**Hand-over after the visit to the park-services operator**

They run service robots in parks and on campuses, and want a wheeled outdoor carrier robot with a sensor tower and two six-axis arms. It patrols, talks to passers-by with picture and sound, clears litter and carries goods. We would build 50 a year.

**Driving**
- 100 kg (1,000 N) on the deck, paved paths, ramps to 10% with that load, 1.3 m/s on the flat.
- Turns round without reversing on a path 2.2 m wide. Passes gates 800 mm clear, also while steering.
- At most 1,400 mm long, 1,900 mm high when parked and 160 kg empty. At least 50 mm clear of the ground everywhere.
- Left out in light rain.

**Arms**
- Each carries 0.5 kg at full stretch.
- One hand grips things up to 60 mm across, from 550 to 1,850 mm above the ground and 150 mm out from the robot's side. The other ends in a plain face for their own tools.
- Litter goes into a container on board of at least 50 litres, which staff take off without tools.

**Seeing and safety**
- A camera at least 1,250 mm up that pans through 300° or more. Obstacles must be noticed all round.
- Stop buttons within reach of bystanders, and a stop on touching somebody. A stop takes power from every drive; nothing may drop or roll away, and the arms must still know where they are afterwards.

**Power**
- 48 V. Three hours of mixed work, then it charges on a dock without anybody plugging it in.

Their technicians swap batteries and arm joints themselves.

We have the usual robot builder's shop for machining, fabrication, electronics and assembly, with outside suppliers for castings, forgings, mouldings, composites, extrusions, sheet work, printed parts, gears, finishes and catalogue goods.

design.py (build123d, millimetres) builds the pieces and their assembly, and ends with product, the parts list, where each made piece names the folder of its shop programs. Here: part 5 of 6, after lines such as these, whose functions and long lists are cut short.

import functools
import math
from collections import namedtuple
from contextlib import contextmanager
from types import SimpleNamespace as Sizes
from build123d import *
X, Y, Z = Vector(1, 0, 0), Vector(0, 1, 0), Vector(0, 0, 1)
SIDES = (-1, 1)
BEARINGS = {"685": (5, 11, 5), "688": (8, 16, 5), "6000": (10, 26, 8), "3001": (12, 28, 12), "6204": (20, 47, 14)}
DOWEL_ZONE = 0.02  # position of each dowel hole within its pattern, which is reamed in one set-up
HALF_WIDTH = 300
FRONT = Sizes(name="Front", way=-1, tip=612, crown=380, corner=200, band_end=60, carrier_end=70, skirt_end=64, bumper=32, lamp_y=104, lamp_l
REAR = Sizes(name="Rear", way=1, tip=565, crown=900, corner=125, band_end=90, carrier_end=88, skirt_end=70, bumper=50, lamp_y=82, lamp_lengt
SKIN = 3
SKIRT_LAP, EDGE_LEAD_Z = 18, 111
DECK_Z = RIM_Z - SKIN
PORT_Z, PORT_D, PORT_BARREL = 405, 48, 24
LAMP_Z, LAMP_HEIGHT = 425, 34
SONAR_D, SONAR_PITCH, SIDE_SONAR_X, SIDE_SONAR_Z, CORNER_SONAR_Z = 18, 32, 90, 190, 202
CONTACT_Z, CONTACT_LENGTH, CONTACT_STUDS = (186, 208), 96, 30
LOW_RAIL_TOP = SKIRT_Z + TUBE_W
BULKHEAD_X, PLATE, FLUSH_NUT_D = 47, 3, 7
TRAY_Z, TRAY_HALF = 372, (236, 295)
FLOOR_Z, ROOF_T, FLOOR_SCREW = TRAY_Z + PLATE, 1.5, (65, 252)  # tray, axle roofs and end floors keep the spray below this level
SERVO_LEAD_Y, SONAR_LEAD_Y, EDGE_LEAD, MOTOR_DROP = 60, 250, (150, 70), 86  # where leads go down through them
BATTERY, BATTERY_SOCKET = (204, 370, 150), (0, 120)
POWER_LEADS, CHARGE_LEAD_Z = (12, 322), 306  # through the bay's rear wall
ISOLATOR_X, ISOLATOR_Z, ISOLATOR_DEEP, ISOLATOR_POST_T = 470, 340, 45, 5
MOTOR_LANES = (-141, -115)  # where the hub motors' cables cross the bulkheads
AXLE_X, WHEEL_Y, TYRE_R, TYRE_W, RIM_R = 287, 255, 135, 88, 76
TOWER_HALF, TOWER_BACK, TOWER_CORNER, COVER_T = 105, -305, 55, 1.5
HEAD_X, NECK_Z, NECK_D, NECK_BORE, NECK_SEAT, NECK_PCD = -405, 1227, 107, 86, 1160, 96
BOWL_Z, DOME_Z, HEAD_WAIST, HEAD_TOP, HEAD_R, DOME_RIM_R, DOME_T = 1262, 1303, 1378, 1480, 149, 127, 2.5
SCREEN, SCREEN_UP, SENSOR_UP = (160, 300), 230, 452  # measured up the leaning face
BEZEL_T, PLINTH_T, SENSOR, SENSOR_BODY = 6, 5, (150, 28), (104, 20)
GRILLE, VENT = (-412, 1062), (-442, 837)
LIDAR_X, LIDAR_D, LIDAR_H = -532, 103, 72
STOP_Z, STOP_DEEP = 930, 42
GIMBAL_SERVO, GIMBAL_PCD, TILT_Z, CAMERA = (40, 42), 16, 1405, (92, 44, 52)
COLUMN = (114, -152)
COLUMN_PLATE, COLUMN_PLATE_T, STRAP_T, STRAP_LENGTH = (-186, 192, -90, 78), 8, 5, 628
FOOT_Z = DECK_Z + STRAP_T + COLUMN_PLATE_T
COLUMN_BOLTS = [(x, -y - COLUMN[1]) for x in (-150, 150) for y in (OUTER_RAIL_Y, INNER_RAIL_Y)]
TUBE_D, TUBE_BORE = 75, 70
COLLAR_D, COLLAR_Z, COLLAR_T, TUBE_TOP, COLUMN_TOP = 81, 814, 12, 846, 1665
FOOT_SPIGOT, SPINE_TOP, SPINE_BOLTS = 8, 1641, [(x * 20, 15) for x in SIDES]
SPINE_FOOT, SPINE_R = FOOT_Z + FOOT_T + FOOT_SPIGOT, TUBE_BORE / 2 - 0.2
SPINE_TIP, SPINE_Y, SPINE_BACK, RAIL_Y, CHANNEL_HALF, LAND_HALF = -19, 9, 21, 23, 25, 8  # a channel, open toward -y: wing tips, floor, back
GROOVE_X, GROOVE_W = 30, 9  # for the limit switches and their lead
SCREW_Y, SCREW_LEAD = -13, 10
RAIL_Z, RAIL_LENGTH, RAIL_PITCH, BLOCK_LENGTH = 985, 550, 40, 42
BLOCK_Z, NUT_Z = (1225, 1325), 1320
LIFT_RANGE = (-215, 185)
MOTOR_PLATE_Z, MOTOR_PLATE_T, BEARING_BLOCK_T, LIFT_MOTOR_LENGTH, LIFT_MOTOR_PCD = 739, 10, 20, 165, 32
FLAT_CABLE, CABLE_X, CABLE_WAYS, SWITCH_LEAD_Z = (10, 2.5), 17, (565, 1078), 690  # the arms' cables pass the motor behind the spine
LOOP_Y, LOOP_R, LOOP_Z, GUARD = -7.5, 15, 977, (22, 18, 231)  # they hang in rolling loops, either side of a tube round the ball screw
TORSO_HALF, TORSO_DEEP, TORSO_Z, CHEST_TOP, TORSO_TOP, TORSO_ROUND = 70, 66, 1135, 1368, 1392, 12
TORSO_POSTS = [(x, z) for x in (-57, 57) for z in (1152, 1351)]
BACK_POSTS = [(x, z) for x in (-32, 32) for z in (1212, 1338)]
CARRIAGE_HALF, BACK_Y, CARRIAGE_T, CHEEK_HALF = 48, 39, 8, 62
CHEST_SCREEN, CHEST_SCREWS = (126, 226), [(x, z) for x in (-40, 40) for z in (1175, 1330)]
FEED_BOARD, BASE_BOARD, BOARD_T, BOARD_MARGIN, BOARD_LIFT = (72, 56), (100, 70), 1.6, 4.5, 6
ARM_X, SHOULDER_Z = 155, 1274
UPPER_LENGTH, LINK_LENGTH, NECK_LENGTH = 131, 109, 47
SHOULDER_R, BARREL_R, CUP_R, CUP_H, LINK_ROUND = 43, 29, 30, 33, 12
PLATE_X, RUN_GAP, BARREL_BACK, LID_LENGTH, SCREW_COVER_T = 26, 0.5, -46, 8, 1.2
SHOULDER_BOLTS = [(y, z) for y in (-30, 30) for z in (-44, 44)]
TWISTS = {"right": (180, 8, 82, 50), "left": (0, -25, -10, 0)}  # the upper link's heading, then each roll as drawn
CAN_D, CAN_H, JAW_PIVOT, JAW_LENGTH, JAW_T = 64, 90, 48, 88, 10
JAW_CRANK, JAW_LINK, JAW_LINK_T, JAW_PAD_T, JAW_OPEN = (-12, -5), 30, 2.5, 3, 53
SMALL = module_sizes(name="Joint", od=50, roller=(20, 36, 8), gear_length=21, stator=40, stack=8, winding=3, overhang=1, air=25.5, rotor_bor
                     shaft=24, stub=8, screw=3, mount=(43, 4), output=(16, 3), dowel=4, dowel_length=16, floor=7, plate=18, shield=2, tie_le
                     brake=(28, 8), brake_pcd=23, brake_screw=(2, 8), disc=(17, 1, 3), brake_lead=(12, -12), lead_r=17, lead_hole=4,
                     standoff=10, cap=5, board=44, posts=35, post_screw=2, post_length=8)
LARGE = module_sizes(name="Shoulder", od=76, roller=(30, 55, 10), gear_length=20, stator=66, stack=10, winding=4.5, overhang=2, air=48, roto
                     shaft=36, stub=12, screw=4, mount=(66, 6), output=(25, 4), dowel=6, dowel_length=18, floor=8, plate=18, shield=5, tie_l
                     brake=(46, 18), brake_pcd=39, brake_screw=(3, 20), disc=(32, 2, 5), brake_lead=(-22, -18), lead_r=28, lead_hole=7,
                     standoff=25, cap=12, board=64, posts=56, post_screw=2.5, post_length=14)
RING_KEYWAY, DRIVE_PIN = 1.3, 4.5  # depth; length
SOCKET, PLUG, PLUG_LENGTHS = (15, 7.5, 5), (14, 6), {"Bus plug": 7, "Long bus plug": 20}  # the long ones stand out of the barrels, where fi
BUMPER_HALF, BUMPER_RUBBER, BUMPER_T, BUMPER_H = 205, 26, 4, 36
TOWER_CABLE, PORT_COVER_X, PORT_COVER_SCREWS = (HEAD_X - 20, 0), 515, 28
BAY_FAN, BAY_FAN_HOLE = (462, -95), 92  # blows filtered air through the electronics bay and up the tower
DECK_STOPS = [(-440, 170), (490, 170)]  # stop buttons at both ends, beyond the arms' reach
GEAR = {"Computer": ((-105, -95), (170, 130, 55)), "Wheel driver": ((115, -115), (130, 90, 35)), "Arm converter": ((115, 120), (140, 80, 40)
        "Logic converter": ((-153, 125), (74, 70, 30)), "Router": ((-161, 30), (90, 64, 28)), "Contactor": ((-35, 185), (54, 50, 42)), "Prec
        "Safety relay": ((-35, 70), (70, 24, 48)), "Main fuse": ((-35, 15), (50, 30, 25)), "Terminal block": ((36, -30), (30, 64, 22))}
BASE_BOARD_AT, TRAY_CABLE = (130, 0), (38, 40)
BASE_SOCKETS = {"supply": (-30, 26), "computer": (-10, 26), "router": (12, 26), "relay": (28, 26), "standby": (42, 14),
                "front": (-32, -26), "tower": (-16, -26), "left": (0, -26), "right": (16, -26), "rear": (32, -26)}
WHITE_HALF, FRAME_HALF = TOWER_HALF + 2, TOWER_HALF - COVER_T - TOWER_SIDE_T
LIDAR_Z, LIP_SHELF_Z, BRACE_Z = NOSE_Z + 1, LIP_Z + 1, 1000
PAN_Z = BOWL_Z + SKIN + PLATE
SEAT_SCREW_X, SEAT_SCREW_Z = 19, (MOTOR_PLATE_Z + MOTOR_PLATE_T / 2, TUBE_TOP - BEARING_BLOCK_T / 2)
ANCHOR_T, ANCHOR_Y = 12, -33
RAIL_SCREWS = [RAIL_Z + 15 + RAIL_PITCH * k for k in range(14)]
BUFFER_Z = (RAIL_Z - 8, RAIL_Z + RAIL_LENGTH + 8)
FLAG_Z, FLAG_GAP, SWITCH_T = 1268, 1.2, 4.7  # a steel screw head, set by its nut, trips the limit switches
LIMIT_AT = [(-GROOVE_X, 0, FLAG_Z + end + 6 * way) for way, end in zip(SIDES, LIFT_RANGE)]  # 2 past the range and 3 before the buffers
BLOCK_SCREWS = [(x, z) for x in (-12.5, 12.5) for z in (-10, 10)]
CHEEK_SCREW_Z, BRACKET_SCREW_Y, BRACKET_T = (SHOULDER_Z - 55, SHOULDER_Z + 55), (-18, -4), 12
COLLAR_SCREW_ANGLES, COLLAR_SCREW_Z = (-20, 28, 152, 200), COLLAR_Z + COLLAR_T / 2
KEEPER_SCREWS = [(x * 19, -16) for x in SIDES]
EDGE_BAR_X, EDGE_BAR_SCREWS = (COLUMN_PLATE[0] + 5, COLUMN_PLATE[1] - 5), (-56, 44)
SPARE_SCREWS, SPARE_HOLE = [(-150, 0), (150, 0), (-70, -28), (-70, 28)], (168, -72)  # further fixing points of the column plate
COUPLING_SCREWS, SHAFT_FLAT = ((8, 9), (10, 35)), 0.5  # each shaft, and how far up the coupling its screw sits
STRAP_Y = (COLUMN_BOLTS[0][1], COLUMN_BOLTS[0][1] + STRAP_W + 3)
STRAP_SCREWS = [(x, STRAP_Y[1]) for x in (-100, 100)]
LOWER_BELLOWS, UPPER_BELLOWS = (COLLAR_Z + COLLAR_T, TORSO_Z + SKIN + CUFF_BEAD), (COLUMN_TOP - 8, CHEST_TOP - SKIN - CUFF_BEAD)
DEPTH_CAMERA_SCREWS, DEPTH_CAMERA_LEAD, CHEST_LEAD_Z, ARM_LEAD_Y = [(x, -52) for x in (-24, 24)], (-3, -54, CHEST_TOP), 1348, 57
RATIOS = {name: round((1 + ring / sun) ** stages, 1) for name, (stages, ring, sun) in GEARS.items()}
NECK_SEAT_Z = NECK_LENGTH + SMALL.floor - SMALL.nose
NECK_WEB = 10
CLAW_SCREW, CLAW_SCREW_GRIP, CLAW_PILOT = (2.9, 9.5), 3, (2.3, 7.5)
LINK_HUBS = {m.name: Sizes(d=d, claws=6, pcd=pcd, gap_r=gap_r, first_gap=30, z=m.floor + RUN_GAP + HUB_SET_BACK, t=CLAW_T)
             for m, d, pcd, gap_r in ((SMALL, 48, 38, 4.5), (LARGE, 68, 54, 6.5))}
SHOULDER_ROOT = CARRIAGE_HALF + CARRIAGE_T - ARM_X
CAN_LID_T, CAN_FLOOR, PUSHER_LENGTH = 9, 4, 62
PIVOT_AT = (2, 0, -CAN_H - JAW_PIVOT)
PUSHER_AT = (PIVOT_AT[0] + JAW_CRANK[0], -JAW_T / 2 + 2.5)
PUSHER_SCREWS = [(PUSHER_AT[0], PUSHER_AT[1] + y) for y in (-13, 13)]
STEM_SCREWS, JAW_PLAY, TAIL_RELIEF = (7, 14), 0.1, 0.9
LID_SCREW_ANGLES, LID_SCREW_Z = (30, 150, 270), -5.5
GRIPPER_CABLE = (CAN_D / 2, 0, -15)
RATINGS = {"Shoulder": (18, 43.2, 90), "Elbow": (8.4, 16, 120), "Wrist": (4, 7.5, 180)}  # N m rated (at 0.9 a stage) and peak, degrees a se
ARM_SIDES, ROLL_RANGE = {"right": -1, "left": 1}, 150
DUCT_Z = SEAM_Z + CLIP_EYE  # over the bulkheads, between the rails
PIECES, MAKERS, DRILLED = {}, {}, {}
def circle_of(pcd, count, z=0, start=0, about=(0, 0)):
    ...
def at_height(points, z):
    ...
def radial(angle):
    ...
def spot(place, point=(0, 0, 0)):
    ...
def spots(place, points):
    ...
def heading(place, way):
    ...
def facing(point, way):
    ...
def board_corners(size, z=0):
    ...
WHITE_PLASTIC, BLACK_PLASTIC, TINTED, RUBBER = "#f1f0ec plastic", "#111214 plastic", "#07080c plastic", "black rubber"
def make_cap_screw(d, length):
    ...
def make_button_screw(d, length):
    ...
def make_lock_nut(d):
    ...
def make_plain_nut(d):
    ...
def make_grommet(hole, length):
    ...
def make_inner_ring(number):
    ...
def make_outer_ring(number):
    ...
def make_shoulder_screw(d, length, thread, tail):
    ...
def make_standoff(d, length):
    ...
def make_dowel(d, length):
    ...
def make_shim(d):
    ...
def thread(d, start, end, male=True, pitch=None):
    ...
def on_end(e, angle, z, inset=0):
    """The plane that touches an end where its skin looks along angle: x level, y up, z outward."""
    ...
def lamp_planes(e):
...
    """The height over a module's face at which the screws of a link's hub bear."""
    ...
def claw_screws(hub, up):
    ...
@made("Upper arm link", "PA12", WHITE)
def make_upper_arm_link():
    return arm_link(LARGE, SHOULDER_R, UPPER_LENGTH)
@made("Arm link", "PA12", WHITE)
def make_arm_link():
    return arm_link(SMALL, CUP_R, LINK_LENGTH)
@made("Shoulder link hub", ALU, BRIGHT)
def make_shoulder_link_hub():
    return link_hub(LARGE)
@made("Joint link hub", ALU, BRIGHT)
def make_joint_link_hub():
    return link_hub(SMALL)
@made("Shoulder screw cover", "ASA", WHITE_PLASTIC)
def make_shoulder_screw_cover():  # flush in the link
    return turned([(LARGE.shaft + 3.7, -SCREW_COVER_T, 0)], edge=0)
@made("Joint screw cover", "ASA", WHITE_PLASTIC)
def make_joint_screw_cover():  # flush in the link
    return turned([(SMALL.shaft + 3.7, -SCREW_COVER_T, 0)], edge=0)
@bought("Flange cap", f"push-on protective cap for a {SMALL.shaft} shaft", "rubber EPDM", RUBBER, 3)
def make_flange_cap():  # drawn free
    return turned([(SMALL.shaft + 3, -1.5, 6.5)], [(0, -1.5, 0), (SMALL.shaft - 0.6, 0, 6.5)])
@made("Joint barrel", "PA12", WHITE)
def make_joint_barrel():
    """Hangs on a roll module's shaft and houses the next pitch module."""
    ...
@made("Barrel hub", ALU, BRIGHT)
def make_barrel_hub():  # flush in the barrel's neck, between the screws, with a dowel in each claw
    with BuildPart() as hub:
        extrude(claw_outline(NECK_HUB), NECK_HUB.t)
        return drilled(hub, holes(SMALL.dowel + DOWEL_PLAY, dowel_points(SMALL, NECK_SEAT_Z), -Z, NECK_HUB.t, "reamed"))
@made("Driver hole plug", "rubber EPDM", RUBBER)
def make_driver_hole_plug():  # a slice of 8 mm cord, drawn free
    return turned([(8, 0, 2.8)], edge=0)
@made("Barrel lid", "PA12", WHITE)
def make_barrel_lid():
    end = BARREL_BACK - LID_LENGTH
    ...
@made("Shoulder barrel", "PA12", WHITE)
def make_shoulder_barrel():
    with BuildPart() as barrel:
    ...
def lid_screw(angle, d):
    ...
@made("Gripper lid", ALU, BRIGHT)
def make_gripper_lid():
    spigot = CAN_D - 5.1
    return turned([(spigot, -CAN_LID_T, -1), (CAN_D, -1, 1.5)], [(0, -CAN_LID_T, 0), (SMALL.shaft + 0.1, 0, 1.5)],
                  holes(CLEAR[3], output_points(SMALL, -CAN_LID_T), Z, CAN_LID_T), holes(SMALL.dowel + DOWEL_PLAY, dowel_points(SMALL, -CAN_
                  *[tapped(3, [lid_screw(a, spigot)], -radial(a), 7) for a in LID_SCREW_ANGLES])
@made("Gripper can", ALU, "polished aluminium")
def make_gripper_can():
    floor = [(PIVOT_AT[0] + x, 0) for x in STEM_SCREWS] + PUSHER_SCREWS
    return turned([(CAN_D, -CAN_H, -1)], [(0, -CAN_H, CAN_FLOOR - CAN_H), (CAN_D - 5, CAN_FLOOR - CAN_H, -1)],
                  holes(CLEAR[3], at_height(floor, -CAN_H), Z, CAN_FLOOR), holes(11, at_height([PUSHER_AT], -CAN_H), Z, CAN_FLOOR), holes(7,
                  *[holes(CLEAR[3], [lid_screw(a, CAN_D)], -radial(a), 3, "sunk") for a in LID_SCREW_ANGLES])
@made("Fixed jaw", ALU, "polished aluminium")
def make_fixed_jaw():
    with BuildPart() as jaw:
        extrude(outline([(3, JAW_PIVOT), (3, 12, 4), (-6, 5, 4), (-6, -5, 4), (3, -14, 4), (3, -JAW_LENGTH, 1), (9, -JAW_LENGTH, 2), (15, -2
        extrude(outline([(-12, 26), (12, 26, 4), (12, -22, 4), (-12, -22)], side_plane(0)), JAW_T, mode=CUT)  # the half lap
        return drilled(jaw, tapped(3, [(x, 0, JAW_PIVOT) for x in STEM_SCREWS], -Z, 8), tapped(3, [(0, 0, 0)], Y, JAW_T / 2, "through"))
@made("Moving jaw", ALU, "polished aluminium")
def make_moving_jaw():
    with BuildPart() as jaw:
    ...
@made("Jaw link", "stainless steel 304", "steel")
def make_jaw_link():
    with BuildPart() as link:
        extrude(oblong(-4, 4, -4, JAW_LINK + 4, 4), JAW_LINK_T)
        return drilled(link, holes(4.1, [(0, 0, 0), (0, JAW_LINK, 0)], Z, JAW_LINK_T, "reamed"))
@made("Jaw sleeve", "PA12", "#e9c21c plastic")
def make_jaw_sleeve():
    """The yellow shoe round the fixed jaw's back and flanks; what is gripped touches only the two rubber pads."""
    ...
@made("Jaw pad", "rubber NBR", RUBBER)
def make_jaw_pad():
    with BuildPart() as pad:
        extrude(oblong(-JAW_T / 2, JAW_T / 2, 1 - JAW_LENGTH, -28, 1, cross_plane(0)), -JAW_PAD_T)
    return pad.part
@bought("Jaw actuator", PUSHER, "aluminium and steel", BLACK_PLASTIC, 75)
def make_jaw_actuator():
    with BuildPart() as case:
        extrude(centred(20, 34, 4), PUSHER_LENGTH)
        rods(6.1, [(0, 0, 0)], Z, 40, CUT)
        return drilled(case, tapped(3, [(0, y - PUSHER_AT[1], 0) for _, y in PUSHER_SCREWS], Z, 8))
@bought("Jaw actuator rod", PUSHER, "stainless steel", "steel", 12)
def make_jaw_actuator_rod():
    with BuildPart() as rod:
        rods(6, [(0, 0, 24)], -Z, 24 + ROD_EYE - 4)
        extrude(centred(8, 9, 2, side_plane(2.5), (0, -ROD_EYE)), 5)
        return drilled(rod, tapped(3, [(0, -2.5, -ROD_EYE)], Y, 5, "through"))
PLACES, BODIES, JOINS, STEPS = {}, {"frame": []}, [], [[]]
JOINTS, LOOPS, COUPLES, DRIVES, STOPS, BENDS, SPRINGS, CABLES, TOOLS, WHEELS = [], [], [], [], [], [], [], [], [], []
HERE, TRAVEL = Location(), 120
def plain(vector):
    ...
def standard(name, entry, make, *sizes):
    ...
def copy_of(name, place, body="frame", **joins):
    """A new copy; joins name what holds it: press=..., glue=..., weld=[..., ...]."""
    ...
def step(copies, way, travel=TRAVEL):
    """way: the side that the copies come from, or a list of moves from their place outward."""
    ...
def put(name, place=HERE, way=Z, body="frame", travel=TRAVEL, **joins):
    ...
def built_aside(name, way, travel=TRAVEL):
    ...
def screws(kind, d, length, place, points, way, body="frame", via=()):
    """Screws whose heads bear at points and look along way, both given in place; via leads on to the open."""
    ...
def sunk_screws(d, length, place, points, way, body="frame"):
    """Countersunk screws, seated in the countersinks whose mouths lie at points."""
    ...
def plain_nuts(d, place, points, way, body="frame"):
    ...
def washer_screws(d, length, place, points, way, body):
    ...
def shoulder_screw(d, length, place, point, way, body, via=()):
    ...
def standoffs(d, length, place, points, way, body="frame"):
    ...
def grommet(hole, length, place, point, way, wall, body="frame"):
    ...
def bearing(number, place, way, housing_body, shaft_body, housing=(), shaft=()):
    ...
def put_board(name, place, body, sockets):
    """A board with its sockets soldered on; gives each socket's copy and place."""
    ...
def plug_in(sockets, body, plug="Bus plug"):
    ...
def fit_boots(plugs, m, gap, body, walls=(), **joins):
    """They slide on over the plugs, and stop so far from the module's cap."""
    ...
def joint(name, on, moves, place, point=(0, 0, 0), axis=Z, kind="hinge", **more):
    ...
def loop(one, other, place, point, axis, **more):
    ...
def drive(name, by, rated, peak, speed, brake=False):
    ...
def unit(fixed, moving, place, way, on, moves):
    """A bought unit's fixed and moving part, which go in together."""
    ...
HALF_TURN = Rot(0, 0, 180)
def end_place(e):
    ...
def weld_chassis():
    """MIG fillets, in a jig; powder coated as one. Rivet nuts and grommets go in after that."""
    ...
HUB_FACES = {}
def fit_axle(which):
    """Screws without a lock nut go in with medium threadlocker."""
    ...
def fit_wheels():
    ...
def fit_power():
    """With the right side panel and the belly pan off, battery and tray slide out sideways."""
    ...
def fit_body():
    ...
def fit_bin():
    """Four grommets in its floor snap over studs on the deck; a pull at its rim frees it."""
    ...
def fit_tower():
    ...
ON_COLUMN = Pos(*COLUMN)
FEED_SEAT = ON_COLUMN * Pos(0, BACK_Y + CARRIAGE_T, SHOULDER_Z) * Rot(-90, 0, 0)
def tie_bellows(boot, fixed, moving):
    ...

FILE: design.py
def build_lift():
    """Rail, ball screw, motor and carriage all go onto the spine, whose channel and milled land line them up."""
    here, screw_axis = ON_COLUMN, ON_COLUMN * Pos(0, SCREW_Y)
    spine = put("Lift spine", here)
    for point in cable_ways(SPINE_BACK):
        grommet(14, SPINE_BACK - SPINE_Y, here, point, Y, spine)
    grommet(6, GROOVE_X - CHANNEL_HALF, here, (-GROOVE_X, 0, SWITCH_LEAD_Z), -X, spine)
    _, *blocks = step([copy_of("Lift rail", here * Pos(0, RAIL_Y)), *[copy_of("Rail block", here * Pos(0, RAIL_Y, z), "torso") for z in BLOCK_Z]], Y)
    for covered in (False, True):
        screws("Cap", 3, 12, here, [(0, RAIL_Y + 5.5, z) for z in RAIL_SCREWS if any(abs(z - mid) < BLOCK_LENGTH / 2 + 3 for mid in BLOCK_Z) == covered], Y)
    STEPS[-1][-1]["aside"] = {block: [0, 0, -BLOCK_LENGTH] for block in blocks}
    step([copy_of("Lift buffer", here * facing((0, RAIL_Y, z), Y)) for z in BUFFER_Z], Y)
    step([copy_of("Limit switch", here * Pos(*at)) for at in LIMIT_AT], -X)
    screws("Button", 3, 8, here, [(x + 2 - SWITCH_T, y, z) for x, y, z in LIMIT_AT], -X)
    coupling = screw_axis * Pos(0, 0, MOTOR_PLATE_Z + MOTOR_PLATE_T + 1)
    with built_aside("ball screw", -Y):
        block = put("Bearing block", here * Pos(0, 0, TUBE_TOP))
        bearing("3001", screw_axis * Pos(0, 0, TUBE_TOP - 12), Z, "frame", "lift screw", block)
        with built_aside("screw guard", Z):
            put("Screw guard", screw_axis * Pos(0, 0, TUBE_TOP + PLATE), weld=put("Bearing keeper", here * Pos(0, 0, TUBE_TOP)))  # TIG, three tacks on a mandrel
        screws("Button", 4, 10, here, at_height(KEEPER_SCREWS, TUBE_TOP + PLATE), Z)
        screw, nut = step([copy_of("Ball screw", screw_axis, "lift screw"), copy_of("Ball nut", screw_axis * Pos(0, 0, NUT_Z), "torso")], Z, 320)
        put("Bearing lock nut", screw_axis * Pos(0, 0, TUBE_TOP - 12), -Z, "lift screw")
        put("Nut bracket", here * Pos(0, 0, NUT_Z), Z, "torso", 350)
        screws("Cap", 5, 20, here, at_height(NUT_SCREWS, NUT_Z - 10), -Z, "torso")
    sunk_screws(5, 25, here, seat_screws(SPINE_BACK, SEAT_SCREW_Z[1]), Y)
    put("Lift coupling", coupling, -Z, "lift screw")
    with built_aside("lift motor", [Z * -20, Y * -TRAVEL]):
        put("Motor plate", here * Pos(0, 0, MOTOR_PLATE_Z))
        motor = unit("Lift motor", "Lift motor shaft", screw_axis * Pos(0, 0, MOTOR_PLATE_Z), -Z, "frame", "lift screw")
        screws("Cap", 3, 16, screw_axis, circle_of(LIFT_MOTOR_PCD, 4, MOTOR_PLATE_Z + MOTOR_PLATE_T, 45), Z)
    sunk_screws(5, 25, here, seat_screws(SPINE_BACK, SEAT_SCREW_Z[0]), Y)
    screws("Set", 4, 8, coupling, [(0, SHAFT_FLAT - d / 2 - 8, z) for d, z in COUPLING_SCREWS], -Y, "lift screw")
    upper = put("Upper bellows", here * Pos(0, 0, UPPER_BELLOWS[0]) * Rot(180, 0, 0))
    outer, _ = bearing("6000", screw_axis * Pos(0, 0, SPINE_TOP), Z, "frame", "lift screw")  # the journal floats in it
    put("Column cap", here, press=[outer, upper])
    screws("Cap", 6, 30, here, at_height(SPINE_BOLTS, COLUMN_TOP - 7), Z)
    tie_bellows(upper, *UPPER_BELLOWS)
    put("Carriage back", here, Y, "torso")
    rear = BACK_Y + CARRIAGE_T
    washer_screws(3, 12, here, [(x, rear, z + mid) for x, z in BLOCK_SCREWS for mid in BLOCK_Z], Y, "torso")
    for x in SIDES:
        middle = x * (CARRIAGE_HALF + CARRIAGE_T / 2)
        with built_aside("left cheek" if x > 0 else "right cheek", X * x):
            put("Shoulder plate", here * Pos(middle - CARRIAGE_T / 2, 0, SHOULDER_Z), X * x, "torso")
            if x < 0:
                plain_nuts(5, here, [(-CARRIAGE_HALF, 0, FLAG_Z)], X, "torso")
                screws("Cap", 5, 16, here, [(-GROOVE_X - SWITCH_T - FLAG_GAP - 5, 0, FLAG_Z)], X, "torso")
        screws("Cap", 4, 16, here, [(middle, rear, z) for z in (*CHEEK_SCREW_Z, SHOULDER_Z)], Y, "torso")
        sunk_screws(5, 16, here, [(x * (CARRIAGE_HALF + CARRIAGE_T), y, NUT_Z + BRACKET_T / 2) for y in BRACKET_SCREW_Y], X * x, "torso")
    anchor = here * Pos(0, 0, SHOULDER_Z - CHEEK_HALF)
    put("Cable anchor", anchor, -Y, "torso")
    washer_screws(4, 20, anchor, anchor_screws(-ANCHOR_T), -Z, "torso")
    plug_in(fit_board("Feed board", FEED_BOARD, FEED_SEAT, "torso", FEED_SOCKETS.values()), "torso")
    joint("lift", "frame", "torso", here, (0, RAIL_Y + 8, SHOULDER_Z), kind="slide", range=list(LIFT_RANGE))
    joint("lift screw", "frame", "lift screw", screw_axis, (0, 0, TUBE_TOP))
    COUPLES.append({"follows": "lift screw", "drive": "lift", "ratio": -360 / SCREW_LEAD, "between": [screw, nut], "unit": True})  # the motor turns the screw, which drives the lift
    drive("lift", motor, 400, 900, 100, brake=True)


def fit_board(name, size, place, body="frame", sockets=()):
    standoffs(3, BOARD_LIFT, place, board_corners(size), Z, body)
    fitted = put_board(name, place * Pos(0, 0, BOARD_LIFT), body, sockets)
    screws("Button", 3, 5, place, board_corners(size, BOARD_LIFT + BOARD_T), Z, body)
    return fitted


def fit_column():
    here, foot = ON_COLUMN, ON_COLUMN * Pos(0, 0, FOOT_Z)
    step([copy_of("Deck strap", here * Pos(0, STRAP_Y[0], DECK_Z)), copy_of("Packing strap", here * Pos(0, COLUMN_BOLTS[1][1], DECK_Z))], Z)
    with built_aside("column", Z):
        tube = put("Column tube", here, weld=put("Column foot", foot))  # TIG, all round
        put("Column plate", foot, -Z)
        screws("Button", 6, 20, foot, foot_screws(-COLUMN_PLATE_T), -Z)
        put("Deck strap", here * Pos(0, STRAP_Y[1], DECK_Z), -Z)
        screws("Cap", 4, 12, foot, at_height(STRAP_SCREWS, 0), Z)
        step([copy_of("Edge bar", foot * Pos(x, 0)) for x in EDGE_BAR_X], Z)
        screws("Button", 4, 16, foot, [(x, y, 10) for x in EDGE_BAR_X for y in EDGE_BAR_SCREWS], Z)
        screws("Cap", 6, 6, foot, at_height(SPARE_SCREWS, 0), Z)
        put("Column collar", here)
        lower = put("Lower bellows", here * Pos(0, 0, LOWER_BELLOWS[0]), press=tube)
        with built_aside("lift", Z, 650):
            build_lift()
        screws("Button", 6, 40, foot, at_height(SPINE_BOLTS, -COLUMN_PLATE_T), -Z)
        for a in COLLAR_SCREW_ANGLES:
            sunk_screws(4, 12, here, [collar_screw(a, COLLAR_D)], radial(a))
        tie_bellows(lower, *LOWER_BELLOWS)
    screws("Cap", 8, 30, foot, at_height(COLUMN_BOLTS, 0), Z)


def close_torso():
    here = ON_COLUMN
    put("Back shell", here, Y, "torso")
    screws("Cap", 4, 10, here, [(x, BACK_Y + CARRIAGE_T + 4, z) for x, z in BACK_POSTS], Y, "torso")
    with built_aside("chest", -Y):
        put("Chest shell", here, -Y, "torso")
        put("Chest screen", here, -Y, "torso")
        screws("Button", 3, 6, here, [(x, SKIN - TORSO_DEEP, z) for x, z in CHEST_SCREWS], Y, "torso")
        JOINS.append([*unit("Depth camera", "Depth camera glass", here, Z, "torso", "torso"), "glue"])
        screws("Cap", 3, 8, here, at_height(DEPTH_CAMERA_SCREWS, CHEST_TOP - SKIN), -Z, "torso")
    screws("Tapping", 3.5, 16, here, [(x, 4, z) for x, z in TORSO_POSTS], Y, "torso")


def driver_seat(m):
    return Pos(0, 0, m.board_z) * Rot(180, 0, 0)


def build_motor(m, gears, seat, on, spins):
    """Pressed together before it meets the reducer, while an anvil reaches the front bearing's inner ring and both ends of the shaft: no press loads the balls."""
    back, on_shield = heading(seat, -Z), seat * Pos(0, 0, m.shield_back)
    housing = put(f"{m.name} motor housing", seat, back, on)
    _, front_ring = bearing(m.bearing, seat * Pos(0, 0, m.web_back), back, on, spins, housing)
    coils = put(f"{m.name} stator", seat, back, on, glue=housing)
    spindle = put(f"{m.name} rotor shaft", seat, back, spins, press=front_ring)
    magnets = put(f"{m.name} rotor", seat, back, spins, glue=spindle)
    rear_ring, _ = bearing(m.bearing, seat * Pos(0, 0, m.rear_bearing - BEARINGS[m.bearing][2]), back, on, spins, shaft=spindle)
    shield = put(f"{m.name} end shield", seat, back, on, glue=rear_ring)
    grommet(m.lead_hole, m.shield + m.overhang, seat, motor_lead(m, m.shield_back), -Z, shield, on)
    step([copy_of(f"{m.name} brake body", on_shield, on), copy_of(f"{m.name} brake disc", on_shield, spins, press=spindle)], back)
    screws("Cap", *m.brake_screw, on_shield, brake_screw_seats(m), -Z, on)
    return coils, magnets, spindle, put(f"{gears} sun gear", seat, -back, spins, press=spindle)


def fit_module(m, gears, name, seat, on, moves, span, plug, turned_by=0, pinned=True):
    """Builds a joint module from its front to its back, sets it on its seat and screws it down; all with medium threadlocker."""
    back, spins = heading(seat, -Z), name + " rotor"
    output = seat * Rot(0, 0, -turned_by)
    with built_aside(name + " module", back):
        put(f"{m.name} gear housing", seat, back, on)
        _, inner = step([copy_of(f"{m.name} roller bearing outer ring", seat, on), copy_of(f"{m.name} roller bearing inner ring", seat, moves)], back)
        shaft = put(f"{m.name} output shaft", output, -back, moves, press=inner)
        if pinned:
            dowel = standard(f"Dowel {m.dowel}x{m.dowel_length}", {"bought": f"ISO2338 {m.dowel}x{m.dowel_length}"}, make_dowel, m.dowel, m.dowel_length)
            step([copy_of(dowel, output * Pos(*at), moves, press=shaft) for at in dowel_points(m, m.nose - m.dowel_length / 2)], -back)
        _, carrier = step([copy_of(f"{gears} ring gear", seat, on), copy_of(f"{gears} planet carrier", output, moves)], back)
        screws("Set", m.key, 8, seat, [(m.roller[1] / 2 - RING_KEYWAY + 8, 0, m.ring_screw)], X, on)
        screws("Cap", m.screw, 12, seat, [(0, 0, m.gear_front + 12)], Z, moves)
        with built_aside(name + " motor", back):  # the output is rocked until the sun slips between the planets
            coils, magnets, spindle, sun = build_motor(m, gears, seat, on, spins)
        screws("Cap", m.tie, m.tie_length, seat, tie_points(m, m.shield_back), -Z, on)
        standoffs(m.post_screw, m.standoff, seat, post_points(m, m.shield_back), -Z, on)
        put("Encoder magnet", seat * Pos(0, 0, m.shaft_end), back, spins, glue=spindle)
        sockets = put_board(f"{m.name} driver board", seat * driver_seat(m), on, driver_sockets(m))
        cap = put(f"{m.name} driver cap", seat, back, on)
        screws("Cap", m.post_screw, m.post_length, seat, post_points(m, m.back + m.post_screw + 0.3), -Z, on)
    screws("Cap", m.screw, 10, seat, mount_points(m, m.floor - m.screw - 0.2), Z, on)
    plugs = plug_in(sockets, on, plug)
    cable(2.2, (on, spots(seat, [motor_lead(m, z) for z in (m.stack_back - m.winding, m.board_z)])))
    bend = Vector(*m.brake_lead, m.shield_back - m.brake[1] / 2)
    cable(1.2, (on, spots(seat, [Vector(m.brake_lead).normalized() * (m.brake[0] / 2) + Z * bend.Z, bend, (*m.brake_lead, m.board_z)])))
    joint(name, on, moves, seat, range=span)
    joint(spins, on, spins, seat, (0, 0, m.stack_front))
    COUPLES.append({"follows": spins, "drive": name, "ratio": RATIOS[gears], "between": [sun, carrier], "unit": True})  # the rotor drives the joint
    drive(name, (coils, magnets), *RATINGS[gears], brake=True)
    return shaft, cap, plugs


def fit_gripper(tool, hand):
    up, pivot = heading(tool, Z), tool * Pos(*PIVOT_AT)
    near, crank = heading(tool, -Y), (JAW_CRANK[0], -JAW_T / 2, JAW_CRANK[1])
    eye = (*crank[:2], crank[2] + JAW_LINK)
    put("Gripper lid", tool, -up, hand)
    screws("Cap", 3, 14, tool, output_points(SMALL, -CAN_LID_T), -Z, hand)
    with built_aside("gripper", -up):
        grommet(7, 3, tool, GRIPPER_CABLE, X, put("Gripper can", tool, up, hand), hand)
        stem = put("Fixed jaw", pivot, -up, hand)
        screws("Cap", 3, 10, pivot, [(x, 0, JAW_PIVOT + CAN_FLOOR) for x in STEM_SCREWS], Z, hand)
        put("Jaw sleeve", pivot, heading(tool, X), hand, glue=stem)
        put("Jaw pad", pivot * Pos(JAW_PAD_T, 0), heading(tool, -X), hand, glue=stem)
        pusher = unit("Jaw actuator", "Jaw actuator rod", tool * Pos(*PUSHER_AT, CAN_FLOOR - CAN_H), up, hand, "jaw rod")
        screws("Button", 3, 10, tool, at_height(PUSHER_SCREWS, -CAN_H), -Z, hand)
        jaw = put("Moving jaw", pivot, near, "jaw")
        put("Jaw pad", pivot, near, "jaw", glue=jaw)
        shoulder_screw(4, 5, pivot, (0, -5, 0), -Y, hand)
        put("Jaw link", pivot * Pos(*crank) * Rot(90, 0, 0) * Pos(0, 0, 0.3), near, "jaw link")
        shoulder_screw(4, 3, pivot, Vector(crank) - Y * (3 - JAW_PLAY), -Y, "jaw")
        shoulder_screw(4, 3, pivot, Vector(eye) - Y * 3, -Y, "jaw rod")
    for a in LID_SCREW_ANGLES:
        sunk_screws(3, 8, tool, [lid_screw(a, CAN_D)], radial(a), hand)
    opened = Vector(crank).rotate(Axis.Y, JAW_OPEN)
    stroke = opened.Z + math.sqrt(JAW_LINK ** 2 - (opened.X - crank[0]) ** 2) - eye[2]
    joint("gripper", hand, "jaw rod", tool, (*PUSHER_AT, -CAN_H), kind="slide", range=[0, round(stroke, 1)])
    joint("jaw", hand, "jaw", pivot, axis=Y)
    joint("jaw link", "jaw rod", "jaw link", pivot, eye, Y)
    loop("jaw link", "jaw", pivot, crank, Y)
    drive("gripper", pusher, 150, 200, 12)
    TOOLS.append({"on": stem, "at": plain(spot(pivot, (0, 0, 12 - JAW_LENGTH))), "payload_kg": 0.5})


Stage = namedtuple("Stage", "module piece length pitch link pitch_gears roll following roll_gears")
STAGES = (Stage(LARGE, "Upper arm link", UPPER_LENGTH, "shoulder", "upper arm", "Shoulder", "arm roll", "elbow barrel", "Elbow"),
          Stage(SMALL, "Arm link", LINK_LENGTH, "elbow", "forearm", "Elbow", "forearm roll", "wrist barrel", "Wrist"),
          Stage(SMALL, "Arm link", LINK_LENGTH, "wrist", "hand", "Wrist", "tool roll", "tool", "Wrist"))


def link_frame(side, k):
    if k == 0:
        return Pos(COLUMN[0] + ARM_SIDES[side] * ARM_X, COLUMN[1], SHOULDER_Z) * Rot(0, 0, TWISTS[side][0])
    return link_frame(side, k - 1) * Pos(0, 0, -STAGES[k - 1].length - NECK_LENGTH) * Rot(0, 0, TWISTS[side][k])


def tool_frame(side):
    return link_frame(side, 2) * Pos(0, 0, SMALL.floor - SMALL.nose - LINK_LENGTH) * Rot(0, 0, TWISTS[side][3])


def barrel_body(side, k):
    return f"{side} {STAGES[k - 1].following}" if k else "torso"


def fit_pitch_module(side, k):
    s, span = STAGES[k], ([-170, 170], sorted([0, -112 * ARM_SIDES[side]]), [-90, 90])[k]  # at 116 the forearm can meet the upper link
    return fit_module(s.module, s.pitch_gears, f"{side} {s.pitch}", link_frame(side, k) * pitch_seat(s.module), barrel_body(side, k), f"{side} {s.link}", span, "Long bus plug")[-1]


def fit_link(side, k):
    """Builds a link with its roll module and all that hangs from it, then screws it to its pitch module's shaft."""
    s, frame, twist = STAGES[k], link_frame(side, k), TWISTS[side][k + 1]
    m, link, following, outward = s.module, f"{side} {s.link}", barrel_body(side, k + 1), heading(frame, X)
    with built_aside(link + " link", outward):
        shell, hub, seat = put(s.piece, frame, outward, link), LINK_HUBS[m.name], frame * pitch_seat(m)
        put(f"{m.name} link hub", seat, -outward, link, glue=shell)  # bedded in toughened epoxy, which takes up the play at the claws
        screws("Tapping", *CLAW_SCREW, seat, claw_screws(hub, hub.t - CLAW_SCREW_GRIP), -Z, link)
        bare = s is STAGES[-1] and side == "left"
        shaft, cap, plugs = fit_module(SMALL, s.roll_gears, f"{side} {s.roll}", frame * roll_seat(s.length), link, following, [twist - ROLL_RANGE, twist + ROLL_RANGE], "Bus plug", twist, not bare)
        fit_boots(plugs, SMALL, 0.05, link, glue=cap)  # the cap's notched rim gets a bead of silicone sealant
        if s is not STAGES[-1]:
            below = link_frame(side, k + 1)
            with built_aside(following + " with hub", -Z):
                barrel = put("Joint barrel", below, -Z, following)
                put("Barrel hub", below, Z, following, glue=barrel)  # bedded in toughened epoxy
            washer_screws(3, 16, below, output_points(SMALL, NECK_SEAT_Z - NECK_WEB), -Z, following)
            step([copy_of("Driver hole plug", below * Pos(*p), following, press=barrel) for p in output_points(SMALL, 1 - BARREL_R)], -Z)
            plugs = fit_pitch_module(side, k + 1)
            put("Barrel lid", below, heading(below, -X), following, snap=barrel)  # over a bead of silicone sealant
            fit_boots(plugs, SMALL, 0.2, following, [barrel])
            fit_link(side, k + 1)
        elif bare:
            put("Flange cap", tool_frame(side), -Z, following, press=shaft)
            TOOLS.append({"on": shaft, "at": plain(tool_frame(side).position), "payload_kg": 0.5})
        else:
            fit_gripper(tool_frame(side), following)
    washer_screws(m.screw, 12 if m is SMALL else 14, seat, output_points(m, hub_web(m)), Z, link)
    put(f"{m.name} screw cover", frame * facing((PLATE_X + m.plate, 0, 0), X), outward, link, glue=shell)  # on transfer tape; it peels off


def fit_arms():
    for side, out in ARM_SIDES.items():
        with built_aside(side + " shoulder", X * out):
            barrel = put("Shoulder barrel", link_frame(side, 0), X * out, "torso")
            fit_boots(fit_pitch_module(side, 0), LARGE, 0.8, "torso", [barrel])
        screws("Button", 5, 16, link_frame(side, 0), [(SHOULDER_ROOT + 8, y, z) for y, z in SHOULDER_BOLTS], X, "torso", via=[X * (out * TRAVEL)])
        fit_link(side, 0)


# ======== Cables; only the arms' loops show


def cable(d, *runs, ease=0, finish=RUBBER):
    """A run is (body, corners); the cable starts to turn `ease` ahead of each corner."""
    corners = [(body, Vector(p)) for body, points in runs for p in points]
    through, ease = [], ease or 4 * d
    for k, ((body, a), (next_body, b)) in enumerate(zip(corners, corners[1:])):
        way, length = (b - a).normalized(), (b - a).length
        lead, tail = ease * (k > 0), ease * (k < len(corners) - 2)
        if lead + tail < length - 1:
            stations = [(body, a + way * lead), (next_body, b - way * tail)]
        else:
            stations = [(body if tail else next_body, a + way * (length * lead / (lead + tail)))]
        through += [[on, plain(p), plain(way)] for on, p in stations]
    CABLES.append({"d": d, "finish": finish, "through": through})


def fixed_cable(d, *corners, finish=RUBBER):
    cable(d, ("frame", corners), finish=finish)


def rising(name, at, z=DUCT_Z):
    """From a terminal on top of a unit on the tray, or from a socket of the base board, up to z."""
    (x, y), (*_, high) = GEAR.get(name, (BASE_BOARD_AT, [BOARD_LIFT + BOARD_T]))
    at = BASE_SOCKETS.get(at, at)
    return [Vector(x + at[0], y + at[1], top) for top in (TRAY_Z + PLATE + high, z)]


def behind(place, point, reach):
    """Into a terminal on the back of a lamp, sensor or camera."""
    return spots(place, [Vector(point) - Z * reach, point])


def wire_tray():
    for d, z, start, end in ((9, 452, ("Main fuse", (-12, 0)), ("Contactor", (-16, -13))), (9, 445, ("Contactor", (14, 13)), ("Precharge contactor", (-4, -14))),
                             (8, 449, ("Precharge contactor", (14, -14)), ("Wheel driver", (-52, 26))),
                             (7, 446, ("Precharge contactor", (18, 10)), ("Arm converter", (-55, 23))), (6, 436, ("Main fuse", (-20, 8)), ("Logic converter", (24, -18))),
                             (8, 444, ("Arm converter", (-55, -34)), ("Terminal block", (8, 24))), (6, 432, ("Logic converter", (24, -30)), ("Base board", "supply"))):
        fixed_cable(d, *rising(*start, z), *rising(*end, z)[::-1], finish="#d9601a rubber")
    for d, z, start, end in ((5, 466, ("Base board", "computer"), ("Computer", (75, 58))), (4, 442, ("Base board", "relay"), ("Safety relay", (14, 0))), (4, 486, ("Base board", "router"), ("Router", (34, 10))),
                             (3, 436, ("Safety relay", (-6, 6)), ("Precharge contactor", (-20, 0))), (3, 446, ("Safety relay", (-22, 6)), ("Contactor", (-22, 10))),
                             (3, 458, ("Safety relay", (22, -6)), ("Wheel driver", (-30, 26))), (3, 444, ("Safety relay", (-22, -6)), ("Computer", (35, 58))),
                             (4, 448, ("Computer", (-30, 58)), ("Router", (15, -20))), (4, 420, ("Base board", "standby"), ("Terminal block", (8, 0))),
                             (4, 450, ("Computer", (75, -20)), ("Wheel driver", (-52, 0))), (5, 452, ("Computer", (75, 33)), ("Terminal block", (-8, -24)))):
        fixed_cable(d, *rising(*start, z), *rising(*end, z)[::-1])
    for at, terminal, lane in zip(DECK_STOPS, ((-31, 7), (31, 7)), (80, 70)):  # through the bulkheads' upper windows
        way = math.copysign(1, at[0])
        fixed_cable(4, *rising("Safety relay", terminal, 440), (way * 205, lane, 420), (way * 365, lane, 420), (*at, 430), (*at, DECK_Z - STOP_DEEP))
    socket = Vector(*BATTERY_SOCKET, LOW_RAIL_TOP + BATTERY[2] + 16)
    (y, z), back = POWER_LEADS, ISOLATOR_X - ISOLATOR_DEEP
    feed, onward = ([(back, side * y, ISOLATOR_Z), (back - 30, side * y, ISOLATOR_Z), (back - 75, side * y, z)] for side in (1, -1))
    fixed_cable(9, *feed, (0, y, z), (*BATTERY_SOCKET, z), socket, finish="#d9601a rubber")
    fixed_cable(9, *onward, (TRAY_CABLE[0], -y, z), (TRAY_CABLE[0], TRAY_CABLE[1] + 8, z + 18), (TRAY_CABLE[0], TRAY_CABLE[1] + 8, 432), *rising("Main fuse", (12, 0), 432)[::-1], finish="#d9601a rubber")
    for side, z in zip(SIDES, CONTACT_Z):
        y = side * CONTACT_STUDS
        fixed_cable(5, (REAR.tip - 14, y, z), (back - 30, y, z), (back - 30, y, CHARGE_LEAD_Z), (70, y, CHARGE_LEAD_Z), (side * 16, socket.Y, CHARGE_LEAD_Z), socket + X * (side * 16), finish="#d9601a rubber")

def wire_running_gear():
    for side, name in ((-1, "rear left"), (1, "rear right")):
        lane, drop = MOTOR_LANES[side > 0], AXLE_X + MOTOR_DROP
        cable(8, ("frame", [*rising("Wheel driver", (50, lane - GEAR["Wheel driver"][0][1])), (drop, lane, DUCT_Z), (drop, lane, 335), (drop, side * 125, 270), (drop + 20, side * 110, 200)]),
              (name + " knuckle", behind(HUB_FACES[name], (side * 53, 0, 5), 70)))
    for x, at in ((-AXLE_X, (-8, 24)), (AXLE_X, (8, 8))):
        y = math.copysign(SERVO_LEAD_Y, x)
        fixed_cable(5, *rising("Terminal block", at), (x / 3, y, DUCT_Z), (x, y, DUCT_Z), (x, y, 140), (x, math.copysign(38, x), 140))


def link_sonars(places):
    for one, other in zip(places, places[1:]):
        fixed_cable(3, *behind(one, (0, -SONAR_PITCH / 2, -16), 14)[::-1], *behind(other, (0, SONAR_PITCH / 2, -16), 14))


def wire_body():
    for e in (FRONT, REAR):
        place = end_place(e)
        edge_way, sonar_way = spots(place, floor_ways(e, FLOOR_Z - 20))
        drop, lamps = edge_way.X, [place * Location(plane) for plane in lamp_planes(e)]
        sonars = [place * Location(plane) for plane in sorted(sonar_planes(e), key=lambda p: -p.origin.Y)]
        fixed_cable(4, *rising("Base board", e.name.lower()), (drop, -40 * e.way, DUCT_Z), (drop, -40 * e.way, LAMP_Z), *behind(lamps[0], (0, 8, -24), 30))
        fixed_cable(4, *behind(lamps[0], (0, -9, -24), 20)[::-1], *behind(lamps[1], (0, -9, -24), 20))
        fixed_cable(3, *behind(lamps[1], (0, 8, -24), 34)[::-1], sonar_way, *behind(sonars[0], (0, SONAR_PITCH / 2, -16), 16))
        link_sonars(sonars)
        fixed_cable(4, *rising("Computer", (e.way * 60, 33)), (drop, -60, DUCT_Z), (drop, -10, LAMP_Z), *behind(place * Location(on_end(e, 0, LAMP_Z)), (0, 0, -28), 50))
        fixed_cable(4, *rising("Safety relay", (e.way * 28, 0)), (drop, edge_way.Y, DUCT_Z), edge_way, (drop, 0, 160), (drop, 0, EDGE_LEAD_Z), (e.way * (e.tip + e.bumper - BUMPER_RUBBER), 0, EDGE_LEAD_Z))
        if e is REAR:
            fan = Vector(*BAY_FAN, FLOOR_Z + 28) + Vector(-39, 39)
            fixed_cable(3, *behind(lamps[0], (25, 8, -24), 30)[::-1], fan + Z * 30, fan)
            for side, lamp in zip(SIDES, lamps):
                fixed_cable(3, *behind(lamp, (side * 30, 0, -24), 16)[::-1], *behind(Location(on_end(e, side * 30, LAMP_Z)), (0, 0, -SKIN), 36))
    for side, name, place in ((-1, "left", HALF_TURN), (1, "right", HERE)):
        sonars = [place * Location(on_side(x * side * SIDE_SONAR_X, SIDE_SONAR_Z)) for x in (1, -1)]
        lead = behind(sonars[0], (0, SONAR_PITCH / 2, -16), HALF_WIDTH - 16 - SONAR_LEAD_Y)
        fixed_cable(3, *rising("Base board", name, 425), (lead[0].X, lead[0].Y, 425), *lead)
        link_sonars(sonars)
        fixed_cable(4, *rising("Computer", (20, side * 58), 452), (-85, side * 190, 452), *behind(place * Location(on_side(0, PORT_Z)), (0, 0, -28), 40))


def wire_tower():
    """Eight leads rise side by side through the deck."""
    ways, face = circle_of(28, 8, DUCT_Z, 0, TOWER_CABLE), Location(TOWER_FACE)

    def riser(k, source, z):
        return [*rising(*source), ways[k], (*ways[k][:2], z)]
    fixed_cable(5, *riser(4, ("Router", (-34, -10)), LIDAR_Z + 10), (LIDAR_X + LIDAR_D / 2, 0, LIDAR_Z + 10))
    for k, at, terminal in ((3, (-75, 58), (0, SCREEN_UP, 0)), (5, (-75, 46), (0, SENSOR_UP, PLINTH_T - 24))):
        lead = behind(face, terminal, 40)
        fixed_cable(5, *riser(k, ("Computer", at), lead[0].Z), *lead)
    for k, source, (x, z), deep in ((6, ("Computer", (-45, 46)), GRILLE, 34), (2, ("Base board", "tower"), VENT, 10)):
        fixed_cable(3, *riser(k, source, z - 60), (x, -30, z - 8), (x, deep - FRAME_HALF, z - 8))
        fixed_cable(3, *[(x - 8, y * (FRAME_HALF - deep), z + 6) for y in SIDES])
    fixed_cable(4, *riser(1, ("Safety relay", (-14, 0)), STOP_Z), (TOWER_BACK - STOP_DEEP, 0, STOP_Z))
    here = Pos(HEAD_X, 0)

    def into_head(k, source, y, z):
        return riser(k, source, NECK_SEAT + 10) + spots(here, [(HEAD_CABLE_X, y, BOWL_Z - 30), (HEAD_CABLE_X, y, z)])

    def wrap(r, z):
        """A slack turn round the pan servo."""
        return spots(here, [radial(a) * r + Z * (z + a / 45) for a in range(45, 271, 45)])
    fixed_cable(3, *into_head(7, ("Terminal block", (-8, 8)), -3, PAN_Z + 14), (HEAD_X + GIMBAL_SERVO[0] / 2, -3, PAN_Z + 14))
    cable(3, ("frame", [(HEAD_X + x, 0, PAN_Z + 28) for x in (GIMBAL_SERVO[0] / 2, 44)] + wrap(42, PAN_Z + 28)),
          ("yoke", spots(here, [(36, -30, 1330), (20, 40, 1352), (0, 50, 1366), (0, 50, TILT_Z - GIMBAL_SERVO[0] / 2)])))
    cable(4, ("frame", into_head(0, ("Computer", (0, 58)), 3, PAN_Z + 16) + wrap(46, PAN_Z + 16)), ("yoke", spots(here, [(44, -36, 1322), (96, -10, 1370)])),
          ("camera", spots(here, [(84, 0, TILT_Z), (CAMERA[0] / 2, 0, TILT_Z)])))


def from_plug(place, reach, plug="Bus plug"):
    return spots(place, [(0, y, SOCKET[2] / 2) for y in (PLUG_LENGTHS[plug], reach)])


def from_feed_board(name, reach):
    return from_plug(FEED_SEAT * Pos(0, 0, BOARD_LIFT) * FEED_SOCKETS[name], reach)


def wire_column():
    here, behind_spine, (low, high) = ON_COLUMN, SPINE_BACK + 3, CABLE_WAYS
    fixed_cable(5, *rising("Terminal block", (8, -24), 432), *spots(here, [(-4, -6, 432), (-4, -6, MOTOR_PLATE_Z - LIFT_MOTOR_LENGTH)]))
    for side, out in ARM_SIDES.items():
        x, beside = out * CABLE_X, out * (CARRIAGE_HALF - 7)
        fixed = [(5.5 * out, 2, 438), (5.5 * out, 2, SPINE_FOOT + 8), (x, -8, low), (x, behind_spine, low), (x, behind_spine, high), (x, LOOP_Y + LOOP_R, high), (x, LOOP_Y + LOOP_R, LOOP_Z - LOOP_R)]
        moving = [(x, LOOP_Y - LOOP_R, LOOP_Z - LOOP_R), (x, LOOP_Y - LOOP_R, 1236), (beside, LOOP_Y - LOOP_R, 1236), (beside, 20, 1192)]
        cable(FLAT_CABLE[1], ("frame", rising("Terminal block", (8 * out, -8), 438) + spots(here, fixed)), ("torso", spots(here, moving) + from_feed_board(side + " supply", 54)[::-1]))
    lower, upper = (Vector(at) - X * (SWITCH_T / 2) for at in LIMIT_AT)
    fixed_cable(2.5, *spots(here, [(-16.5, 0, SWITCH_LEAD_Z), (1.3 - TUBE_BORE / 2, 0, SWITCH_LEAD_Z), lower - Z * 12]))
    fixed_cable(2.5, *spots(here, [lower + Z * 12, upper - Z * 12]))
    cable(5, ("torso", from_feed_board("screen", 52) + spots(here, [(41, 30, 1354), (41, -30, CHEST_LEAD_Z), (3, -42, CHEST_LEAD_Z), (3, -TORSO_DEEP, CHEST_LEAD_Z)])))
    cable(4, ("torso", spots(here, [(-3, -TORSO_DEEP, CHEST_LEAD_Z), (*DEPTH_CAMERA_LEAD[:2], CHEST_LEAD_Z), DEPTH_CAMERA_LEAD])))


def wire_arm(side):
    """24 V (2 x 1.5 mm2), standby 12 V and CAN pass from driver to driver in free loops: pitch to roll on one flank, roll to pitch on the other."""
    flank = -ARM_SIDES[side]
    lead = ("torso", from_feed_board(side, 72) + spots(link_frame(side, 0), [(-46, -flank * 92, 0)]))

    def plug(m, seat, frame, y, *reach):
        places = [frame * seat * driver_seat(m) * at for at in driver_sockets(m)]
        return from_plug(max(places, key=lambda place: heading(place, Y).dot(heading(frame, Y * y))), *reach)
    for k, s in enumerate(STAGES):
        frame, barrel, link, m = link_frame(side, k), barrel_body(side, k), f"{side} {s.link}", s.module
        sag = (26 if k else 4) - s.length  # the shoulder's loop goes half round its barrel at the end of the range
        cable(5, lead, (barrel, plug(m, pitch_seat(m), frame, -flank, 46 if k else 62, "Long bus plug")[::-1]), ease=40)
        cable(5, (barrel, plug(m, pitch_seat(m), frame, flank, 46, "Long bus plug")),
              (link, spots(frame, [(-44, flank * 58, sag), (-4, flank * 72, sag)]) + plug(SMALL, roll_seat(s.length), frame, flank, 46)[::-1]), ease=40)
        half_way = frame * Pos(0, 0, 10 - s.length) * Rot(0, 0, TWISTS[side][k + 1] / 2)
        lead = (link, plug(SMALL, roll_seat(s.length), frame, -flank, 42) + spots(half_way, [(0, -flank * 72, 0)]))
        if s is not STAGES[-1]:
            lead[1].extend(spots(link_frame(side, k + 1), [(-4, -flank * 60, -44), (-44, -flank * 66, -44)]))
    if side == "right":
        x, z = PUSHER_AT[0], GRIPPER_CABLE[2]
        cable(3, lead, ("right tool", spots(tool_frame(side), [(40, -64, 0), (84, -44, z), (70, 0, z), (x + 18, 0, z), (x, 0, z), (x, 0, CAN_FLOOR + PUSHER_LENGTH - CAN_H)])), ease=30)


def wire_up():
    wire_tray()
    wire_running_gear()
    wire_body()
    wire_tower()
    wire_column()
    for side in ARM_SIDES:
        wire_arm(side)

def threads_of(name):
    """The threads listed for a piece, and those of its tapped holes."""
    table = DRILLED.get(id(MAKERS[name]()), (None, []))[1]
    return PIECES[name].get("threads", []) + [thread(h.thread, plain(h.at), plain(h.at + h.way * h.depth), male=False) for h in table if h.thread]


# A point on the face where each dowelled piece seats
DOWELLED = {**{f"{m.name} output shaft": (m.shaft / 2 - 1, 0, m.nose) for m in (LARGE, SMALL)},
            **{f"{m.name} link hub": (0, 0, m.nose) for m in (LARGE, SMALL)},
            "Barrel hub": (0, 0, NECK_SEAT_Z), "Gripper lid": (0, 0, 0)}


def dowel_tolerances(name):
    """The seat is datum A; two of the dowel holes are B and C."""
    bores = [plain(h.at + h.way * (h.depth / 2)) for h in DRILLED[id(MAKERS[name]())][1] if h.kind in ("dowel", "reamed")]
    return {"datums": [plain(DOWELLED[name]), *bores[:2]], "features": [{"at": at, "size": "H7", "position": DOWEL_ZONE} for at in bores]}


if __name__ == "__main__":
    weld_chassis()
    fit_axle("front")
    fit_axle("rear")
    fit_power()
    fit_wheels()
    fit_body()
    fit_tower()
    fit_column()
    fit_arms()
    close_torso()
    fit_bin()
    wire_up()

    assembly = Compound(children=[
        *[place * make_low_rail() for place in PLACES["Low rail"]],  # Low rail
        *[place * make_servo_shelf() for place in PLACES["Servo shelf"]],  # Servo shelf
        *[place * make_bulkhead() for place in PLACES["Bulkhead"]],  # Bulkhead
        *[place * make_axle_roof() for place in PLACES["Axle roof"]],  # Axle roof
        *[place * make_front_bay_wall() for place in PLACES["Front bay wall"]],  # Front bay wall
        *[place * make_rear_bay_wall() for place in PLACES["Rear bay wall"]],  # Rear bay wall
        *[place * make_battery_ledge() for place in PLACES["Battery ledge"]],  # Battery ledge
        *[place * make_battery_stop() for place in PLACES["Battery stop"]],  # Battery stop
        *[place * make_isolator_post() for place in PLACES["Isolator post"]],  # Isolator post
        *[place * make_chassis_strut() for place in PLACES["Chassis strut"]],  # Chassis strut
        *[place * make_tray_rail() for place in PLACES["Tray rail"]],  # Tray rail
        *[place * make_wheel_liner() for place in PLACES["Wheel liner"]],  # Wheel liner
        *[place * make_inner_rail() for place in PLACES["Inner rail"]],  # Inner rail
        *[place * make_outer_rail() for place in PLACES["Outer rail"]],  # Outer rail
        *[place * make_axle_web() for place in PLACES["Axle web"]],  # Axle web
        *[place * make_flush_rivet_nut() for place in PLACES["Flush rivet nut"]],  # Flush rivet nut
        *[place * make_rivet_nut() for place in PLACES["Rivet nut"]],  # Rivet nut
        *[place * make_grommet(7, 3) for place in PLACES["Grommet 7x3"]],  # Grommet 7x3
        *[place * make_grommet(18.5, 3) for place in PLACES["Grommet 18.5x3"]],  # Grommet 18.5x3
        *[place * make_grommet(14, 3) for place in PLACES["Grommet 14x3"]],  # Grommet 14x3
        *[place * make_steering_servo() for place in PLACES["Steering servo"]],  # Steering servo
        *[place * make_steering_servo_output() for place in PLACES["Steering servo output"]],  # Steering servo output
        *[place * make_cap_screw(5, 10) for place in PLACES["Cap screw M5x10"]],  # Cap screw M5x10
        *[place * make_steering_crank() for place in PLACES["Steering crank"]],  # Steering crank
        *[place * make_cap_screw(6, 14) for place in PLACES["Cap screw M6x14"]],  # Cap screw M6x14
        *[place * make_damper_mount() for place in PLACES["Damper mount"]],  # Damper mount
        *[place * make_cap_screw(5, 12) for place in PLACES["Cap screw M5x12"]],  # Cap screw M5x12
        *[place * make_damper_body() for place in PLACES["Damper body"]],  # Damper body
        *[place * make_damper_rod() for place in PLACES["Damper rod"]],  # Damper rod
        *[place * make_road_spring() for place in PLACES["Road spring"]],  # Road spring
        *[place * make_bump_rubber() for place in PLACES["Bump rubber"]],  # Bump rubber
        *[place * make_shoulder_screw(8, 100, 6, 11) for place in PLACES["Shoulder screw 8x100"]],  # Shoulder screw 8x100
        *[place * make_lock_nut(6) for place in PLACES["Lock nut M6"]],  # Lock nut M6
        *[place * make_wishbone() for place in PLACES["Wishbone"]],  # Wishbone
        *[place * make_pivot_bush() for place in PLACES["Pivot bush"]],  # Pivot bush
        *[place * make_shim(8) for place in PLACES["Shim 8"]],  # Shim 8
        *[place * make_shoulder_screw(8, 50, 6, 11) for place in PLACES["Shoulder screw 8x50"]],  # Shoulder screw 8x50
        *[place * make_upright() for place in PLACES["Upright"]],  # Upright
        *[place * make_left_knuckle() for place in PLACES["Left knuckle"]],  # Left knuckle
        *[place * make_kingpin_bush() for place in PLACES["Kingpin bush"]],  # Kingpin bush
        *[place * make_stub_axle() for place in PLACES["Stub axle"]],  # Stub axle
        *[place * make_wheel_hub() for place in PLACES["Wheel hub"]],  # Wheel hub
        *[place * make_outer_ring("6204") for place in PLACES["Bearing 6204 outer ring"]],  # Bearing 6204 outer ring
        *[place * make_inner_ring("6204") for place in PLACES["Bearing 6204 inner ring"]],  # Bearing 6204 inner ring
        *[place * make_hub_spacer() for place in PLACES["Hub spacer"]],  # Hub spacer
        *[place * make_axle_washer() for place in PLACES["Axle washer"]],  # Axle washer
        *[place * make_cap_screw(10, 20) for place in PLACES["Cap screw M10x20"]],  # Cap screw M10x20
        *[place * make_hub_cap() for place in PLACES["Hub cap"]],  # Hub cap
        *[place * make_shim(10) for place in PLACES["Shim 10"]],  # Shim 10
        *[place * make_shoulder_screw(10, 10, 8, 13) for place in PLACES["Shoulder screw 10x10"]],  # Shoulder screw 10x10
        *[place * make_tie_rod() for place in PLACES["Tie rod"]],  # Tie rod
        *[place * make_plain_nut(8) for place in PLACES["Nut M8"]],  # Nut M8
        *[place * make_rod_end() for place in PLACES["Rod end"]],  # Rod end
        *[place * make_rod_end_ball() for place in PLACES["Rod end ball"]],  # Rod end ball
        *[place * make_cap_screw(8, 35) for place in PLACES["Cap screw M8x35"]],  # Cap screw M8x35
        *[place * make_lock_nut(8) for place in PLACES["Lock nut M8"]],  # Lock nut M8
        *[place * make_right_knuckle() for place in PLACES["Right knuckle"]],  # Right knuckle
        *[place * make_hub_drive() for place in PLACES["Hub drive"]],  # Hub drive
        *[place * make_hub_drive_flange() for place in PLACES["Hub drive flange"]],  # Hub drive flange
        *[place * make_battery() for place in PLACES["Battery"]],  # Battery
        *[place * make_button_screw(6, 10) for place in PLACES["Button screw M6x10"]],  # Button screw M6x10
        *[place * make_isolator() for place in PLACES["Isolator"]],  # Isolator
        *[place * make_panel_nut() for place in PLACES["Panel nut"]],  # Panel nut
        *[place * make_belly_pan() for place in PLACES["Belly pan"]],  # Belly pan
        *[place * make_button_screw(5, 10) for place in PLACES["Button screw M5x10"]],  # Button screw M5x10
        *[place * make_electronics_tray() for place in PLACES["Electronics tray"]],  # Electronics tray
        *[place * make_grommet(44, 4) for place in PLACES["Grommet 44x4"]],  # Grommet 44x4
        *[place * make_computer() for place in PLACES["Computer"]],  # Computer
        *[place * make_wheel_driver() for place in PLACES["Wheel driver"]],  # Wheel driver
        *[place * make_arm_converter() for place in PLACES["Arm converter"]],  # Arm converter
        *[place * make_logic_converter() for place in PLACES["Logic converter"]],  # Logic converter
        *[place * make_router() for place in PLACES["Router"]],  # Router
        *[place * make_contactor() for place in PLACES["Contactor"]],  # Contactor
        *[place * make_precharge_contactor() for place in PLACES["Precharge contactor"]],  # Precharge contactor
        *[place * make_safety_relay() for place in PLACES["Safety relay"]],  # Safety relay
        *[place * make_main_fuse() for place in PLACES["Main fuse"]],  # Main fuse
        *[place * make_terminal_block() for place in PLACES["Terminal block"]],  # Terminal block
        *[place * make_standoff(3, 6) for place in PLACES["Standoff M3x6"]],  # Standoff M3x6
        *[place * make_base_board() for place in PLACES["Base board"]],  # Base board
        *[place * make_button_screw(3, 5) for place in PLACES["Button screw M3x5"]],  # Button screw M3x5
        *[place * make_cable_clip() for place in PLACES["Cable clip"]],  # Cable clip
        *[place * make_rim() for place in PLACES["Rim"]],  # Rim
        *[place * make_tyre() for place in PLACES["Tyre"]],  # Tyre
        *[place * make_cap_screw(8, 14) for place in PLACES["Cap screw M8x14"]],  # Cap screw M8x14
        *[place * make_front_shell() for place in PLACES["Front shell"]],  # Front shell
        *[place * make_front_lamp_carrier() for place in PLACES["Front lamp carrier"]],  # Front lamp carrier
        *[place * make_front_skirt() for place in PLACES["Front skirt"]],  # Front skirt
        *[place * make_front_rib() for place in PLACES["Front rib"]],  # Front rib
        *[place * make_front_floor() for place in PLACES["Front floor"]],  # Front floor
        *[place * make_front_lamp_band() for place in PLACES["Front lamp band"]],  # Front lamp band
        *[place * make_front_lamp() for place in PLACES["Front lamp"]],  # Front lamp
        *[place * make_end_camera() for place in PLACES["End camera"]],  # End camera
        *[place * make_ultrasonic_pair() for place in PLACES["Ultrasonic pair"]],  # Ultrasonic pair
        *[place * make_front_bumper_plate() for place in PLACES["Front bumper plate"]],  # Front bumper plate
        *[place * make_front_bumper_bar() for place in PLACES["Front bumper bar"]],  # Front bumper bar
        *[place * make_front_safety_edge() for place in PLACES["Front safety edge"]],  # Front safety edge
        *[place * make_rear_shell() for place in PLACES["Rear shell"]],  # Rear shell
        *[place * make_rear_lamp_carrier() for place in PLACES["Rear lamp carrier"]],  # Rear lamp carrier
        *[place * make_rear_skirt() for place in PLACES["Rear skirt"]],  # Rear skirt
        *[place * make_rear_rib() for place in PLACES["Rear rib"]],  # Rear rib
        *[place * make_rear_floor() for place in PLACES["Rear floor"]],  # Rear floor
        *[place * make_rear_lamp_band() for place in PLACES["Rear lamp band"]],  # Rear lamp band
        *[place * make_rear_lamp() for place in PLACES["Rear lamp"]],  # Rear lamp
        *[place * make_bay_fan() for place in PLACES["Bay fan"]],  # Bay fan
        *[place * make_button_screw(5, 16) for place in PLACES["Button screw M5x16"]],  # Button screw M5x16
        *[place * make_tail_lamp() for place in PLACES["Tail lamp"]],  # Tail lamp
        *[place * make_rear_hatch() for place in PLACES["Rear hatch"]],  # Rear hatch
        *[place * make_hatch_knob() for place in PLACES["Hatch knob"]],  # Hatch knob
        *[place * make_hatch_tongue() for place in PLACES["Hatch tongue"]],  # Hatch tongue
        *[place * make_charging_contact() for place in PLACES["Charging contact"]],  # Charging contact
